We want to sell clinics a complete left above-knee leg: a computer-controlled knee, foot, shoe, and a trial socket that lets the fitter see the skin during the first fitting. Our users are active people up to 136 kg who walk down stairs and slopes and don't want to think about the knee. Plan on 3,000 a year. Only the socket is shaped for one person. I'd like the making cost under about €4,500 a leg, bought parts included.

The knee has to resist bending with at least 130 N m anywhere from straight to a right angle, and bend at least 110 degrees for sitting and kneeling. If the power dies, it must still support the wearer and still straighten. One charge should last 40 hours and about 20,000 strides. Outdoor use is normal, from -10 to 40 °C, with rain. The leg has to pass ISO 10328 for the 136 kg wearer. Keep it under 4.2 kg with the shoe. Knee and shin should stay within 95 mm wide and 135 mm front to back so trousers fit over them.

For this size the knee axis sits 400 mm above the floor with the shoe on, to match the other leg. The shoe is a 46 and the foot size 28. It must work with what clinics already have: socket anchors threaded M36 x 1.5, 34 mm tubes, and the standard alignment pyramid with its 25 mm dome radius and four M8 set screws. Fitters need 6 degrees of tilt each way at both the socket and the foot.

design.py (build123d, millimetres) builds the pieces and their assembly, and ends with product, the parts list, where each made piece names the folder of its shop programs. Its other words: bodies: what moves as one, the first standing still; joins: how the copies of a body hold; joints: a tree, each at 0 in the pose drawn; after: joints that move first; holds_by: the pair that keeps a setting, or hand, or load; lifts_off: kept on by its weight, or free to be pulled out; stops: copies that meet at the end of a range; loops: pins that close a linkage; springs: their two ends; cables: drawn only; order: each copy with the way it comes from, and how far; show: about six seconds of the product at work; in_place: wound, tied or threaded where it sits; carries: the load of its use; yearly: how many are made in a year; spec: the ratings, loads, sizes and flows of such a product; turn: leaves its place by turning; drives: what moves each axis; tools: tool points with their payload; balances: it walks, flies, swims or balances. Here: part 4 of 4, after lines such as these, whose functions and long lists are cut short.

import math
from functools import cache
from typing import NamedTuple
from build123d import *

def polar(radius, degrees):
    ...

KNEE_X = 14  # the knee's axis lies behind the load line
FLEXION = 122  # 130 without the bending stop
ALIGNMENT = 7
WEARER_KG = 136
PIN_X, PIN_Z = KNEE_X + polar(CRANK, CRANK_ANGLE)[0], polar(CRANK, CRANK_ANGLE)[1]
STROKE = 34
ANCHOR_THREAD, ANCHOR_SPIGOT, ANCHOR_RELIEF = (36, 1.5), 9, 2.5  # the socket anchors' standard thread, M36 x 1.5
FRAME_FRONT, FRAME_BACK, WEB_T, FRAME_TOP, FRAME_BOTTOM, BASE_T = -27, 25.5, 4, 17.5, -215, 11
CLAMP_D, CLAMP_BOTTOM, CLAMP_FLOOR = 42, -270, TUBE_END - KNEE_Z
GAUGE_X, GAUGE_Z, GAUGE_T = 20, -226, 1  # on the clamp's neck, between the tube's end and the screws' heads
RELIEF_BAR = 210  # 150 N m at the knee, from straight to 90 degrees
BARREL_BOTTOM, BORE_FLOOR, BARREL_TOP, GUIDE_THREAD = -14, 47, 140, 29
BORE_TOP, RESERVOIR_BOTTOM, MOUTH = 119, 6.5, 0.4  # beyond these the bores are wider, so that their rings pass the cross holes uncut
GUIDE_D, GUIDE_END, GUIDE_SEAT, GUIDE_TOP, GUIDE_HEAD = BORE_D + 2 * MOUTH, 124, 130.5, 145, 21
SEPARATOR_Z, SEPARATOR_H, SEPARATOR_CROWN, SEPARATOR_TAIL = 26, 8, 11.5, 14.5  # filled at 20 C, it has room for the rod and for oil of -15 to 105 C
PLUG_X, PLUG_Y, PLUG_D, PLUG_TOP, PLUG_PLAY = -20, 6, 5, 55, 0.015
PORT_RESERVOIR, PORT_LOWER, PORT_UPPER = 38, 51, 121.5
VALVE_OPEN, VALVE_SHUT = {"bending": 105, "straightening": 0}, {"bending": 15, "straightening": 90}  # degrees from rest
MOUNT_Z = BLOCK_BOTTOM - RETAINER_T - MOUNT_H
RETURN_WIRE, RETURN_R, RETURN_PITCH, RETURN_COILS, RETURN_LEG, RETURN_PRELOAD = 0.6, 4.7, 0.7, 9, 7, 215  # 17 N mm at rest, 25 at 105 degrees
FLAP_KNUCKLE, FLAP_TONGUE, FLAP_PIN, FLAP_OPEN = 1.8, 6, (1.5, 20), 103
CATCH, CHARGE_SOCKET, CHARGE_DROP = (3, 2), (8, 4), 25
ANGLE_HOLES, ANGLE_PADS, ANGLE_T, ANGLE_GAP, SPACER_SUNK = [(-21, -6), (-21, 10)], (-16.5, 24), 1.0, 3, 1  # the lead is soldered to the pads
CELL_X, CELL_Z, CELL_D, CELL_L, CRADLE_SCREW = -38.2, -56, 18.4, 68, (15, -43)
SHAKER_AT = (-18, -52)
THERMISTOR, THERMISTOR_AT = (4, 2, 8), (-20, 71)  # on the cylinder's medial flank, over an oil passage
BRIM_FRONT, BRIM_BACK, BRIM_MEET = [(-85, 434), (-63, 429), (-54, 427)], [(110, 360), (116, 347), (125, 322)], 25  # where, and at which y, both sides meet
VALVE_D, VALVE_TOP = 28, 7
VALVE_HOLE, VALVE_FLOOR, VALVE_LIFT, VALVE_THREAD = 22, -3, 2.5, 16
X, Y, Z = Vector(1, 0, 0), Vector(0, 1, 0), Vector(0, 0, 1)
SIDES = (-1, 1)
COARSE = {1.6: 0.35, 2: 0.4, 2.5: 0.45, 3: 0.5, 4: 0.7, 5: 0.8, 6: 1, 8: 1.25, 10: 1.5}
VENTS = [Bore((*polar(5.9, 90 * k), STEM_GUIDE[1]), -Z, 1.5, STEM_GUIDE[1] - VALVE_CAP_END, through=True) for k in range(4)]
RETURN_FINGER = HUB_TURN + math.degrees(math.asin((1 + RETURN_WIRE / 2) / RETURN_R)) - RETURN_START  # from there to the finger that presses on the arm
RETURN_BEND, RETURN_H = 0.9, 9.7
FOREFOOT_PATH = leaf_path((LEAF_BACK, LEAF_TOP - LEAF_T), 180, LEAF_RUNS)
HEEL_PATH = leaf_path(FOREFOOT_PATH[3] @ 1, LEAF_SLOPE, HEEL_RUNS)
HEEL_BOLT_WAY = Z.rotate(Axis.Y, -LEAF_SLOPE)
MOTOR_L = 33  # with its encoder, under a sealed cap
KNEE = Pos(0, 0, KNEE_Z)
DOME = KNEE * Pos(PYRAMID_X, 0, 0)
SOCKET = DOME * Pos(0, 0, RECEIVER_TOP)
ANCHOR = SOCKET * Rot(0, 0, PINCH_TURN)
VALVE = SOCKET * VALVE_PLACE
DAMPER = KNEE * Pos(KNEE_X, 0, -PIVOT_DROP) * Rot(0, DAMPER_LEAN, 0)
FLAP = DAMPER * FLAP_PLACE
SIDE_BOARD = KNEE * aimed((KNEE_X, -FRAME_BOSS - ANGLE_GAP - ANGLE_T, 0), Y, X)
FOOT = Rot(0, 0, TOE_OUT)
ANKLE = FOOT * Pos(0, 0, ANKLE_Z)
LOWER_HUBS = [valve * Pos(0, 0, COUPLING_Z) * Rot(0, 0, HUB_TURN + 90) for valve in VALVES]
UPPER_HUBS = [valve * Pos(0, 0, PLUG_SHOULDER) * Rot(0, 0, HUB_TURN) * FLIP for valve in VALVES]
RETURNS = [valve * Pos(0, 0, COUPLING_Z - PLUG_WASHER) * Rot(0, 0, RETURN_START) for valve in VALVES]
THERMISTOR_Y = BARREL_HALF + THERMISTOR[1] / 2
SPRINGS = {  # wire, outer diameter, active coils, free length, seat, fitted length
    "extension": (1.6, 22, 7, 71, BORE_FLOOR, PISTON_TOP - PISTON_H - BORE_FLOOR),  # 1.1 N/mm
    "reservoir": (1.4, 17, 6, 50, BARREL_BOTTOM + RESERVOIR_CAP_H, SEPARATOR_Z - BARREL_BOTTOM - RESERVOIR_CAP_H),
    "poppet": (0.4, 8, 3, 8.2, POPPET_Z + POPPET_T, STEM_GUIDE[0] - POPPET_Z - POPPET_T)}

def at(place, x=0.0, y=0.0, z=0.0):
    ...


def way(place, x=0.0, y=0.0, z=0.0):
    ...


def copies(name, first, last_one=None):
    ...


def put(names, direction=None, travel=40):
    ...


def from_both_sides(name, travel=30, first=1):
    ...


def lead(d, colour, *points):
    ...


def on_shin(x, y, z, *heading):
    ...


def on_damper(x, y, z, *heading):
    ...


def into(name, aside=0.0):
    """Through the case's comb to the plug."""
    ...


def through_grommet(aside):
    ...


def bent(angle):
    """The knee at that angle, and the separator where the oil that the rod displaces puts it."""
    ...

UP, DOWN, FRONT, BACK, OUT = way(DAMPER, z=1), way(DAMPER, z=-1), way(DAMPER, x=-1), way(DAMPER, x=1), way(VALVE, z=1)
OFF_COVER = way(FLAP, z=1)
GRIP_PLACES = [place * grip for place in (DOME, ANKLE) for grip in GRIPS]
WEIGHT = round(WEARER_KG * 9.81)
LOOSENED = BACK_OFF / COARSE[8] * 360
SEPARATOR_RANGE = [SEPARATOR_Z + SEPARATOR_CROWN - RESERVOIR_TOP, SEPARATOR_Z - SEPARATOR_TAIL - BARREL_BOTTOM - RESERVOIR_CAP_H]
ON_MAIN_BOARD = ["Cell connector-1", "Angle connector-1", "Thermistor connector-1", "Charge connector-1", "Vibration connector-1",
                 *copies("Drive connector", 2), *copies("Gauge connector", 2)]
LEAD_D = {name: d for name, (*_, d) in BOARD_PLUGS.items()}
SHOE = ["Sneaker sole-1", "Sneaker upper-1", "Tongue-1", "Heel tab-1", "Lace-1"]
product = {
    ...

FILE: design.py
    "joins": [
        ["Socket-1", "Connector-1", "glue"], ["Wrap-1", "Socket-1", "glue"], ["Wrap-1", "Connector-1", "glue"], ["Air valve seat-1", "Socket-1", "glue"],
        ["Air valve seal-1", "Air valve seat-1", "glue"], ["Socket receiver-1", "Connector-1", "clamp"],
        ["Angle magnet-1", "Knee shaft-1", "glue"], ["Switch magnet-1", "Knee head-1", "glue"], ["Eye bush-1", "Rod eye-1", "press"],
        *[[name, "Frame-1", "press"] for name in (*copies("Knee bush", 2), *copies("Pivot pin", 2), *copies("Angle spacer", 2), "Extension bumper-1", "Grommet-1")],
        # The insert valves slide in and are expanded at their seats
        *[[name, "Cylinder-1", "press"] for name in (*copies("Pivot bush", 2), "Check valve-1", "Valve plate-1", "Bending sleeve-1", "Straightening sleeve-1")],
        ["Check valve-2", "Valve plate-1", "press"], ["Relief valve-1", "Valve plate-1", "press"], ["Guide bush-1", "Seal gland-1", "press"], ["Rod wiper-1", "Rod guide-1", "press"],
        *[[name, "Tube clamp-1", "glue"] for name in copies("Strain gauge", 2)], ["Type plate-1", "Cylinder-1", "glue"], ["Oil thermistor-1", "Cylinder-1", "glue"],
        ["Case gasket-1", "Case lid-1", "glue"], ["Sound vent-1", "Case lid-1", "glue"], ["Upper comb-1", "Board case-1", "glue"], ["Lower comb-1", "Board case-1", "glue"],
        ["Flap pin-1", "Rear cover-1", "glue"], ["Flap magnet-1", "Rear cover-1", "glue"], ["Flap magnet-2", "Charging flap-1", "glue"],
        *[[name, "Main board-1", "solder"] for name in ON_MAIN_BOARD],
        ["Charging socket-1", "Rear cover-1", "glue"], ["Cell-1", "Cell cradle-1", "glue"], ["Vibration motor-1", "Frame-1", "glue"],
        ["Tube adapter-1", "Tube clamp-1", "clamp"], ["Tag-1", "Tube adapter-1", "tie"], ["Heel pad-1", "Heel leaf-1", "glue"],
        ["Foot shell-1", "Forefoot leaf-1", "press"],  # stretched over toe and heel, and levered off again with a shoehorn
    ],
    "joints": [
        # A pyramid turns only while its screws are loose, and squares up as they close; toe-out is set at the tube clamp
        {"name": "foot alignment", "type": "ball", "on": "foot", "moves": "shin", "at": at(ANKLE), "axis": [0, 0, 1],
         "range": {"tilt": [-ALIGNMENT, ALIGNMENT], "lean": [-ALIGNMENT, ALIGNMENT], "turn": [-ALIGNMENT, ALIGNMENT]},
         "after": {f"set screw {k}": LOOSENED for k in range(5, 9)}, "holds_by": ["Alignment screw-5", "Foot adapter-1"], "lifts_off": True},
        # The wearer's hip moves the knee, and the throttled oil holds it
        {"name": "knee", "type": "hinge", "on": "shin", "moves": "knee head", "at": at(KNEE, KNEE_X), "axis": [0, 1, 0], "range": [0, FLEXION], "holds_by": "load"},
        {"name": "socket alignment", "type": "ball", "on": "knee head", "moves": "socket", "at": at(DOME), "axis": [0, 0, 1],
         "range": {"tilt": [-ALIGNMENT, ALIGNMENT], "lean": [-ALIGNMENT, ALIGNMENT], "turn": [-ALIGNMENT, ALIGNMENT]},
         "after": {f"set screw {k}": LOOSENED for k in range(1, 5)}, "holds_by": ["Alignment screw-1", "Pyramid-1"], "lifts_off": True},
        {"name": "damper pivot", "type": "hinge", "on": "shin", "moves": "cylinder", "at": at(DAMPER), "axis": [0, 1, 0]},
        {"name": "damper slide", "type": "slide", "on": "cylinder", "moves": "rod", "at": at(DAMPER, z=GUIDE_END), "axis": UP, "range": [-STROKE, 0]},
        *[{"name": f"{name} valve", "type": "hinge", "on": "cylinder", "moves": f"{name} plug", "at": at(DAMPER, PLUG_X, s * PLUG_Y, PORT_LOWER), "axis": UP,
           "range": [0, max(VALVE_OPEN[name], VALVE_SHUT[name])]} for s, name in zip(SIDES, ("bending", "straightening"))],
        {"name": "reservoir", "type": "slide", "on": "cylinder", "moves": "separator", "at": at(DAMPER, z=SEPARATOR_Z), "axis": DOWN,
         "range": SEPARATOR_RANGE, "holds_by": "load"},  # it follows the oil that the rod displaces and that heat swells
        {"name": "charging flap", "type": "hinge", "on": "cylinder", "moves": "flap", "at": at(FLAP), "axis": [0, -1, 0], "range": [0, FLAP_OPEN], "holds_by": "hand"},
        {"name": "air valve", "type": "slide", "on": "socket", "moves": "poppet", "at": at(VALVE), "axis": OUT, "range": [0, VALVE_LIFT]},
        # At full tilt a screw follows the pyramid 3.7 mm inward, and the fitter takes a longer one
        *[{"name": f"set screw {k}", "type": "screw", "on": "socket" if k < 5 else "shin", "moves": f"alignment screw {k}", "at": at(place, z=10),
           "axis": way(place, z=1), "pitch": COARSE[8], "range": [0, LOOSENED]} for k, place in enumerate(GRIP_PLACES, 1)],
    ],
    "loops": [{"between": ["rod", "knee head"], "at": at(KNEE, PIN_X, 0, PIN_Z), "axis": [0, 1, 0]}],
    "stops": [{"joint": "knee", "at": 0, "between": ["Knee head-1", "Extension bumper-1"]},
              {"joint": "knee", "at": FLEXION, "between": ["Knee head-1", "Bending stop-1"]},  # a socket set over 5 degrees back needs a thicker stop
              *[{"joint": f"{name} valve", "at": 0, "between": [f"Hub screw-{k}", "Motor mount-1"]} for k, name in ((1, "bending"), (2, "straightening"))],
              *[{"joint": "reservoir", "at": end, "between": ["Separator-1", name]} for end, name in zip(SEPARATOR_RANGE, ("Valve plate-1", "Reservoir cap-1"))],
              {"joint": "charging flap", "at": 0, "between": ["Charging flap-1", "Rear cover-1"]},
              {"joint": "air valve", "at": 0, "between": ["Poppet-1", "Air valve seal-1"]},
              {"joint": "air valve", "at": VALVE_LIFT, "between": ["Poppet-1", "Air valve cap-1"]}],
    "springs": [*[{"copy": f"{name.capitalize()} spring-1", "from": [seat, at(place, z=SPRINGS[name][4])], "to": [moved, at(place, z=sum(SPRINGS[name][4:]))]}
                  for name, place, seat, moved in (("extension", DAMPER, "cylinder", "rod"), ("reservoir", DAMPER, "cylinder", "separator"), ("poppet", VALVE, "poppet", "socket"))],
                *[{"copy": f"Return spring-{k}", "from": ["cylinder", at(place, RETURN_R, -RETURN_LEG, RETURN_WIRE / 2)],
                   "to": [f"{name} plug", at(place, *polar(RETURN_R, RETURN_FINGER), RETURN_H)]} for k, name, place in zip((1, 2), ("bending", "straightening"), RETURNS)]],
    # The wearer moves the knee; the controller moves only the two valves that brake it. From rest, the bending valve shuts and then opens,
    # and the straightening valve shuts.
    "drives": [{"joint": f"{name} valve", "by": [f"Valve motor-{k}", f"Valve motor shaft-{k}"], "rated": 0.035, "peak": 0.07, "speed": 1800}
               for k, name in ((1, "bending"), (2, "straightening"))],
    "balances": True,  # the wearer balances it
    "tools": [{"on": "Socket-1", "at": at(SOCKET, z=BRIM_BACK[1][1]), "payload_kg": WEARER_KG}],  # the wearer's seat in the brim
    "carries": [{"on": ["Connector-1"], "newtons": WEIGHT}],
    # Rails: VBAT, 3.6 V from the cell through a 3 A fuse, 2 A peak. +3V3, 45 mA from the regulator. VCHG, 5 V 0.5 A from the charging socket.
    # Cell and its thermistor: J1. Angle chip and Hall switch: J2, on I2C and one input.
    # Charging socket: J3, through a resettable fuse and past a clamping diode to the MCP73833, which stops when the cell is too cold or too warm.
    # Vibration motor: J4, switched by Q1. Valve motors, 0.9 A each, and their encoders: J5 and J6, on the bridges Q3 to Q10.
    # Toe and heel gauges: J7 and J8, each to an INA333. Oil thermistor: J9; the controller corrects the valves for viscosity, and warns from 70 C.
    # SENSORS, 22 mA of +3V3 through Q11, feeds gauges, amplifiers, encoders and thermistor, and is off while the leg lies still.
    # Stance and sitting take no motor current, as both valves rest. 40 h take 2.4 of the cell's 3.3 Ah: 1.2 for the board at a mean 30 mA,
    # 0.8 for the swings of 20,000 strides, and 0.4 for 5 h of standing with the bending valve held shut.
    # There is no stop button: without power, or when the watchdog resets the processor,
    # the bridges let the motors go, and the springs leave the knee damped against bending and free to straighten.
    "cables": [
        lead(LEAD_D["cell"], "red", on_shin(-31, -5.7, CELL_Z + CELL_L - 2, 0.6, -0.3, -1), *[on_shin(-29.8, -6.3, z, 0, 0, -1) for z in (0, CELL_Z + 3)], *into("cell")),
        lead(LEAD_D["angle"], "grey", ["shin", at(SIDE_BOARD, *ANGLE_PADS, ANGLE_T), [0, 0.8, -1]], on_shin(-14, -29, -37, -1, 0, -0.4),
             on_shin(-29, -27, -44, -0.6, 0.5, -0.5), *into("angle")),
        lead(LEAD_D["charge"], "red", ["cylinder", at(FLAP, CHARGE_DROP, 0, -FLAP_KNUCKLE - CHARGE_SOCKET[1]), way(FLAP, 0.5, 0, -1)], on_damper(18.5, 0, 88, 0.2, 0, -1),
             on_damper(20.5, 0, 80, 0, 0, -1), on_damper(20.5, 0, 75, 0, 0, -1), on_damper(15.5, 14, 66, -0.7, 0.7, 0), on_damper(0, 18.3, 66, -1, 0, 0),
             on_shin(1, 18.5, -140, -1, 0, 0), on_shin(-15, 18.3, -128, -0.7, 0, 1), on_shin(-20, 18, -100, 0, 0, 1), on_shin(-18, 17, -57, 0, 0, 1),
             *through_grommet(0.65), *into("charge")),
        lead(LEAD_D["oil"], "white", on_damper(THERMISTOR_AT[0], THERMISTOR_Y, THERMISTOR_AT[1] - THERMISTOR[2] / 2, 0, 0, -1), on_shin(-7, 18, -128, -1, 0, 0),
             on_shin(-15, 17.5, -116, -0.3, 0, 1), on_shin(-17.5, 17.2, -100, 0, 0, 1), on_shin(-18, 15.3, -57, 0, 0, 1), *through_grommet(-0.75), *into("oil")),
        *[lead(LEAD_D["shaker"] / 2, colour, on_shin(FRAME_FRONT - 0.8, SHAKER_AT[0] + 5, SHAKER_AT[1] - s / 2, 0, 1, 0),
               on_shin(FRAME_FRONT - 0.8, -3, SHAKER_AT[1] - 1 - s / 2, 0, 1, -0.5), on_shin(-29, 2.4 - 0.4 * s, -57, -1, 0.5, -1), *into("shaker", 0.4 * s))
          for s, colour in zip(SIDES, ("blue", "red"))],
        *[lead(LEAD_D[name], "black", on_damper(PLUG_X - 5, s * PLUG_Y, MOUNT_Z - MOTOR_L + 4.2, -1, 0, 0), on_shin(-24, s * 9, -184, -0.6, 0, 1), *into(name))
          for s, name in zip(SIDES, ("bending", "straightening"))],
        lead(LEAD_D["toe load"], "white", on_shin(-GAUGE_X - GAUGE_T, -3, GAUGE_Z, -0.5, 0, 1), on_shin(-22.5, -4, -215, 0, -0.2, 1), on_shin(-22.3, -8, -203, 0, -0.3, 1),
             on_shin(-28, -14, -178, -0.3, 0, 1), *into("toe load")),
        lead(LEAD_D["heel load"], "white", on_shin(GAUGE_X + GAUGE_T, 4, GAUGE_Z, 0.3, 1, 0),
             *[on_shin(*polar(CLAMP_D / 2 + 1.5, a), GAUGE_Z, *polar(1, a + 90), 0) for a in (30, 75, 120)],
             on_shin(-22, 11, -215, 0, 0, 1), on_shin(-22, 11, -203, 0, 0, 1), on_shin(-28, 14, -178, -0.3, 0, 1), *into("heel load")),
    ],
    # Metal threads go in with medium thread locker
    "order": [
        *[{"group": f"plug {k}", "steps": [put(f"Valve plug-{k}"), put(f"Stem ring-{k}", DOWN), put(f"Coupling hub-{k + 2}", DOWN), put(f"Hub screw-{k}", way(place, x=1))]}
          for k, place in enumerate(UPPER_HUBS, 1)],
        {"group": "valve drive", "steps": [  # each return spring is wound up before its plug's arm comes down behind the finger
            put("Motor mount-1"), *[put([f"Valve motor-{k}", f"Valve motor shaft-{k}"], DOWN) for k in (1, 2)], put(copies("Motor screw", 4), UP),
            put(copies("Plug washer", 2), UP), put(copies("Coupling hub", 2), UP), *[put(f"Coupling screw-{k}", way(place, x=1), 10) for k, place in enumerate(LOWER_HUBS, 1)],
            put(copies("Coupling disc", 2), UP), put(copies("Return spring", 2), UP), put("@plug 1", UP), put("@plug 2", UP), put("Sleeve retainer-1", UP)]},
        *[{"group": f"sleeve {k}", "steps": [put(f"{name} sleeve-1"), put(f"Sleeve ring-{k}", UP)]} for k, name in ((1, "Bending"), (2, "Straightening"))],
        {"group": "floor", "steps": [put("Valve plate-1"), put(["Check valve-2", "Relief valve-1"], UP)]},
        {"group": "gland", "steps": [put("Seal gland-1"), put("Guide bush-1", DOWN)]},
        {"group": "guide", "steps": [put("Rod guide-1"), put("Guide ring-1", DOWN), put("Rod seal-1", DOWN), put("@gland", DOWN), put("Rod wiper-1", UP)]},
        {"group": "eye", "steps": [put("Rod eye-1"), put("Eye bush-1", -Y)]},
        {"group": "piston", "steps": [  # a fitting sleeve over the stud leads the seal's lip on to the rod
            put("Piston rod-1"), put("Piston-1", DOWN), put("Piston ring-1", DOWN), put("@guide", UP, 80), put("@eye", UP)]},
        {"group": "separator", "steps": [put("Separator-1"), put("Separator ring-1", UP)]},
        {"group": "flap", "steps": [put("Charging flap-1"), put("Flap magnet-2", OFF_COVER)]},
        {"group": "rear cover", "steps": [put("Rear cover-1"), put(["Charging socket-1", "Flap magnet-1"], OFF_COVER), put("@flap", OFF_COVER), put("Flap pin-1", -Y)]},
        {"group": "damper", "steps": [
            put("Cylinder-1"), *from_both_sides("Pivot bush"), put("Check valve-1", DOWN, 90), put("@sleeve 1", DOWN, 80), put("@sleeve 2", DOWN, 80),
            put("@valve drive", DOWN, 80), put(copies("Mount screw", 2), DOWN, 60), put("@floor", UP, 110), put("Extension spring-1", UP, 100), put("@piston", UP),
            put("@separator", DOWN, 60), put("Reservoir spring-1", DOWN), put("Reservoir cap-1", DOWN), put(copies("Passage plug", 2), UP, 20),
            put(copies("Port plug", 5), FRONT),  # the oil goes in under vacuum before these plugs; then the separator's draw screw comes out, which charges it to 1 bar
            put("Type plate-1", -Y), put("Oil thermistor-1", Y), put("@rear cover", BACK, 50), *from_both_sides("Cover screw")]},
        {"group": "case", "steps": [put("Board case-1"), put(["Upper comb-1", "Lower comb-1"], -X)]},
        {"group": "lid", "steps": [put("Case lid-1"), put("Case gasket-1", X), put("Sound vent-1", -X)]},
        {"group": "head", "steps": [put("Knee head-1"), put("Pyramid-1", Z), put(copies("Pyramid screw", 4), -Z), put("Switch magnet-1", -Y)]},
        {"group": "main board", "steps": [put("Main board-1"), put(ON_MAIN_BOARD, -X)]},
        {"group": "knee", "steps": [
            put("Tube clamp-1"), put(copies("Clamp screw", 2), Y), put("Strain gauge-1", -X), put("Strain gauge-2", X),
            put("Frame-1", Z), put(copies("Base screw", 4), -Z, 70), put("Knee bush-1", Y, 12), put("Knee bush-2", -Y, 12), put("Extension bumper-1", Z),
            put("Grommet-1", -X), put("Bending stop-1", X), put(copies("Stop screw", 2), X, 50), put("@head", Z), put("Knee shaft-1", -Y, 70), put("Shaft screw-1", Z), put("Angle magnet-1", -Y),
            put("@damper", X, 80), *from_both_sides("Pivot pin"), put(copies("Pivot screw", 2), X), put("Damper pin-1", -Y, 60), put("Pin screw-1", X),
            put(copies("Angle spacer", 2), -Y), put("Angle board-1", -Y), put(copies("Angle screw", 2), -Y),  # its lead is soldered on and the board coated with resin before
            put(["Cell cradle-1", "Vibration motor-1"], -X), put(copies("Cover screw", 3, 4), -X), put("Cell-1", Z, 80),
            put("@case", -X), put("@main board", -X), put("@lid", -X), put(copies("Board screw", 4), -X),  # all nine leads are plugged in before the lid goes on
            put("Lateral shell-1", -Y, 50), put("Medial shell-1", Y, 50), put(copies("Shell screw", 3), Y, 60), put("Knee cap-1", -X, 80), put(copies("Shell screw", 4, 5), X, 70)]},
        {"group": "socket", "steps": [
            put("Socket-1"), put("Connector-1", -Z), {"put": ["Wrap-1"], "in_place": "wound"},
            *[put(f"{name}-1", OUT) for name in ("Air valve seat", "Air valve seal", "Poppet", "Poppet spring", "Air valve cap")],
            put("Socket receiver-1", -Z), put("Pinch screw-1", way(ANCHOR, y=1))]},
        put("Foot adapter-1"), put("Forefoot leaf-1", -Z), put(copies("Ankle washer", 2), -Z), put(copies("Ankle bolt", 2), -Z), put("Heel leaf-1", -Z),
        *[put(names, way(FOOT, *-HEEL_BOLT_WAY)) for names in (copies("Heel washer", 2), copies("Heel bolt", 2))],
        *[put(names, way(FOOT, *HEEL_BOLT_WAY)) for names in (copies("Heel washer", 3, 4), copies("Heel nut", 2))], put("Heel pad-1", way(FOOT, y=-1), 50),
        {"put": ["Foot shell-1"], "in_place": "opened"},
        put("Tube adapter-1", Z), *[put(f"Alignment screw-{k}", way(GRIP_PLACES[k - 1], z=1), 10) for k in range(5, 9)],
        {"put": ["Sock-1"], "in_place": "opened"}, {"put": SHOE, "in_place": "opened"}, put("Tag-1", Z, 60),
        put("@knee", Z, 60), put("@socket", Z), *[put(f"Alignment screw-{k}", way(GRIP_PLACES[k - 1], z=1), 10) for k in range(1, 5)],
    ],
    "show": [
        {"move": {f"set screw {k}": LOOSENED for k in range(1, 9)}, "seconds": 0.3},
        {"move": {"socket alignment.tilt": 4, "foot alignment.tilt": -4}, "seconds": 0.4},
        {"move": {"socket alignment.tilt": 0, "foot alignment.tilt": 0, "socket alignment.lean": 4, "foot alignment.lean": -4}, "seconds": 0.4},
        {"move": {"socket alignment.lean": 0, "foot alignment.lean": 0}, "seconds": 0.3},
        {"move": {f"set screw {k}": 0 for k in range(1, 9)}, "seconds": 0.3},
        {"move": bent(15), "seconds": 0.4}, {"move": bent(0), "seconds": 0.35}, {"move": {"bending valve": VALVE_OPEN["bending"]}, "seconds": 0.1},
        {"move": bent(65), "seconds": 0.6}, {"move": {**bent(0), "straightening valve": 45}, "seconds": 0.6},
        {"move": {"bending valve": 0, "straightening valve": 0}, "seconds": 0.1}, {"move": bent(FLEXION), "seconds": 1.5},
        {"move": bent(0), "seconds": 1.2}],
    "spec": {"grams": 3600,
             "size": [None, None, 867], "volts": 3.6, "run_hours": 40, "mates": [["Socket receiver-1", "M{}x{}".format(*ANCHOR_THREAD)]],
             "loads": [{"in": "Cylinder-1", "bar": RELIEF_BAR},
                       *[{"on": f"{name} leaf-1", "newtons": WEIGHT, "way": [0, 0, 1], "at": at(FOOT, (path[-1] @ 0.7).X, 0, (path[-1] @ 0.7).Y)}
                         for name, path in (("Forefoot", FOREFOOT_PATH), ("Heel", HEEL_PATH))]],
             "flows": [*[{"of": "oil", "bar": RELIEF_BAR, "in": at(DAMPER, *inlet), "out": at(DAMPER, -6.5, 0, PORT_RESERVOIR), "bore": 1,
                          "open": {f"{name} valve": VALVE_OPEN[name]}, "shut": {f"{name} valve": VALVE_SHUT[name]}}
                         for name, inlet in (("bending", (0, 0, BORE_FLOOR + 16)), ("straightening", (-10.5, 0, BORE_TOP + 0.5)))],
                       {"of": "air", "bar": 0.3, "in": at(VALVE, z=VALVE_FLOOR - 1.5), "out": at(VALVE, VENTS[0].at[0], 0, VALVE_TOP + 1), "bore": 1,
                        "open": {"air valve": VALVE_LIFT}, "shut": {"air valve": 0}}]},
}
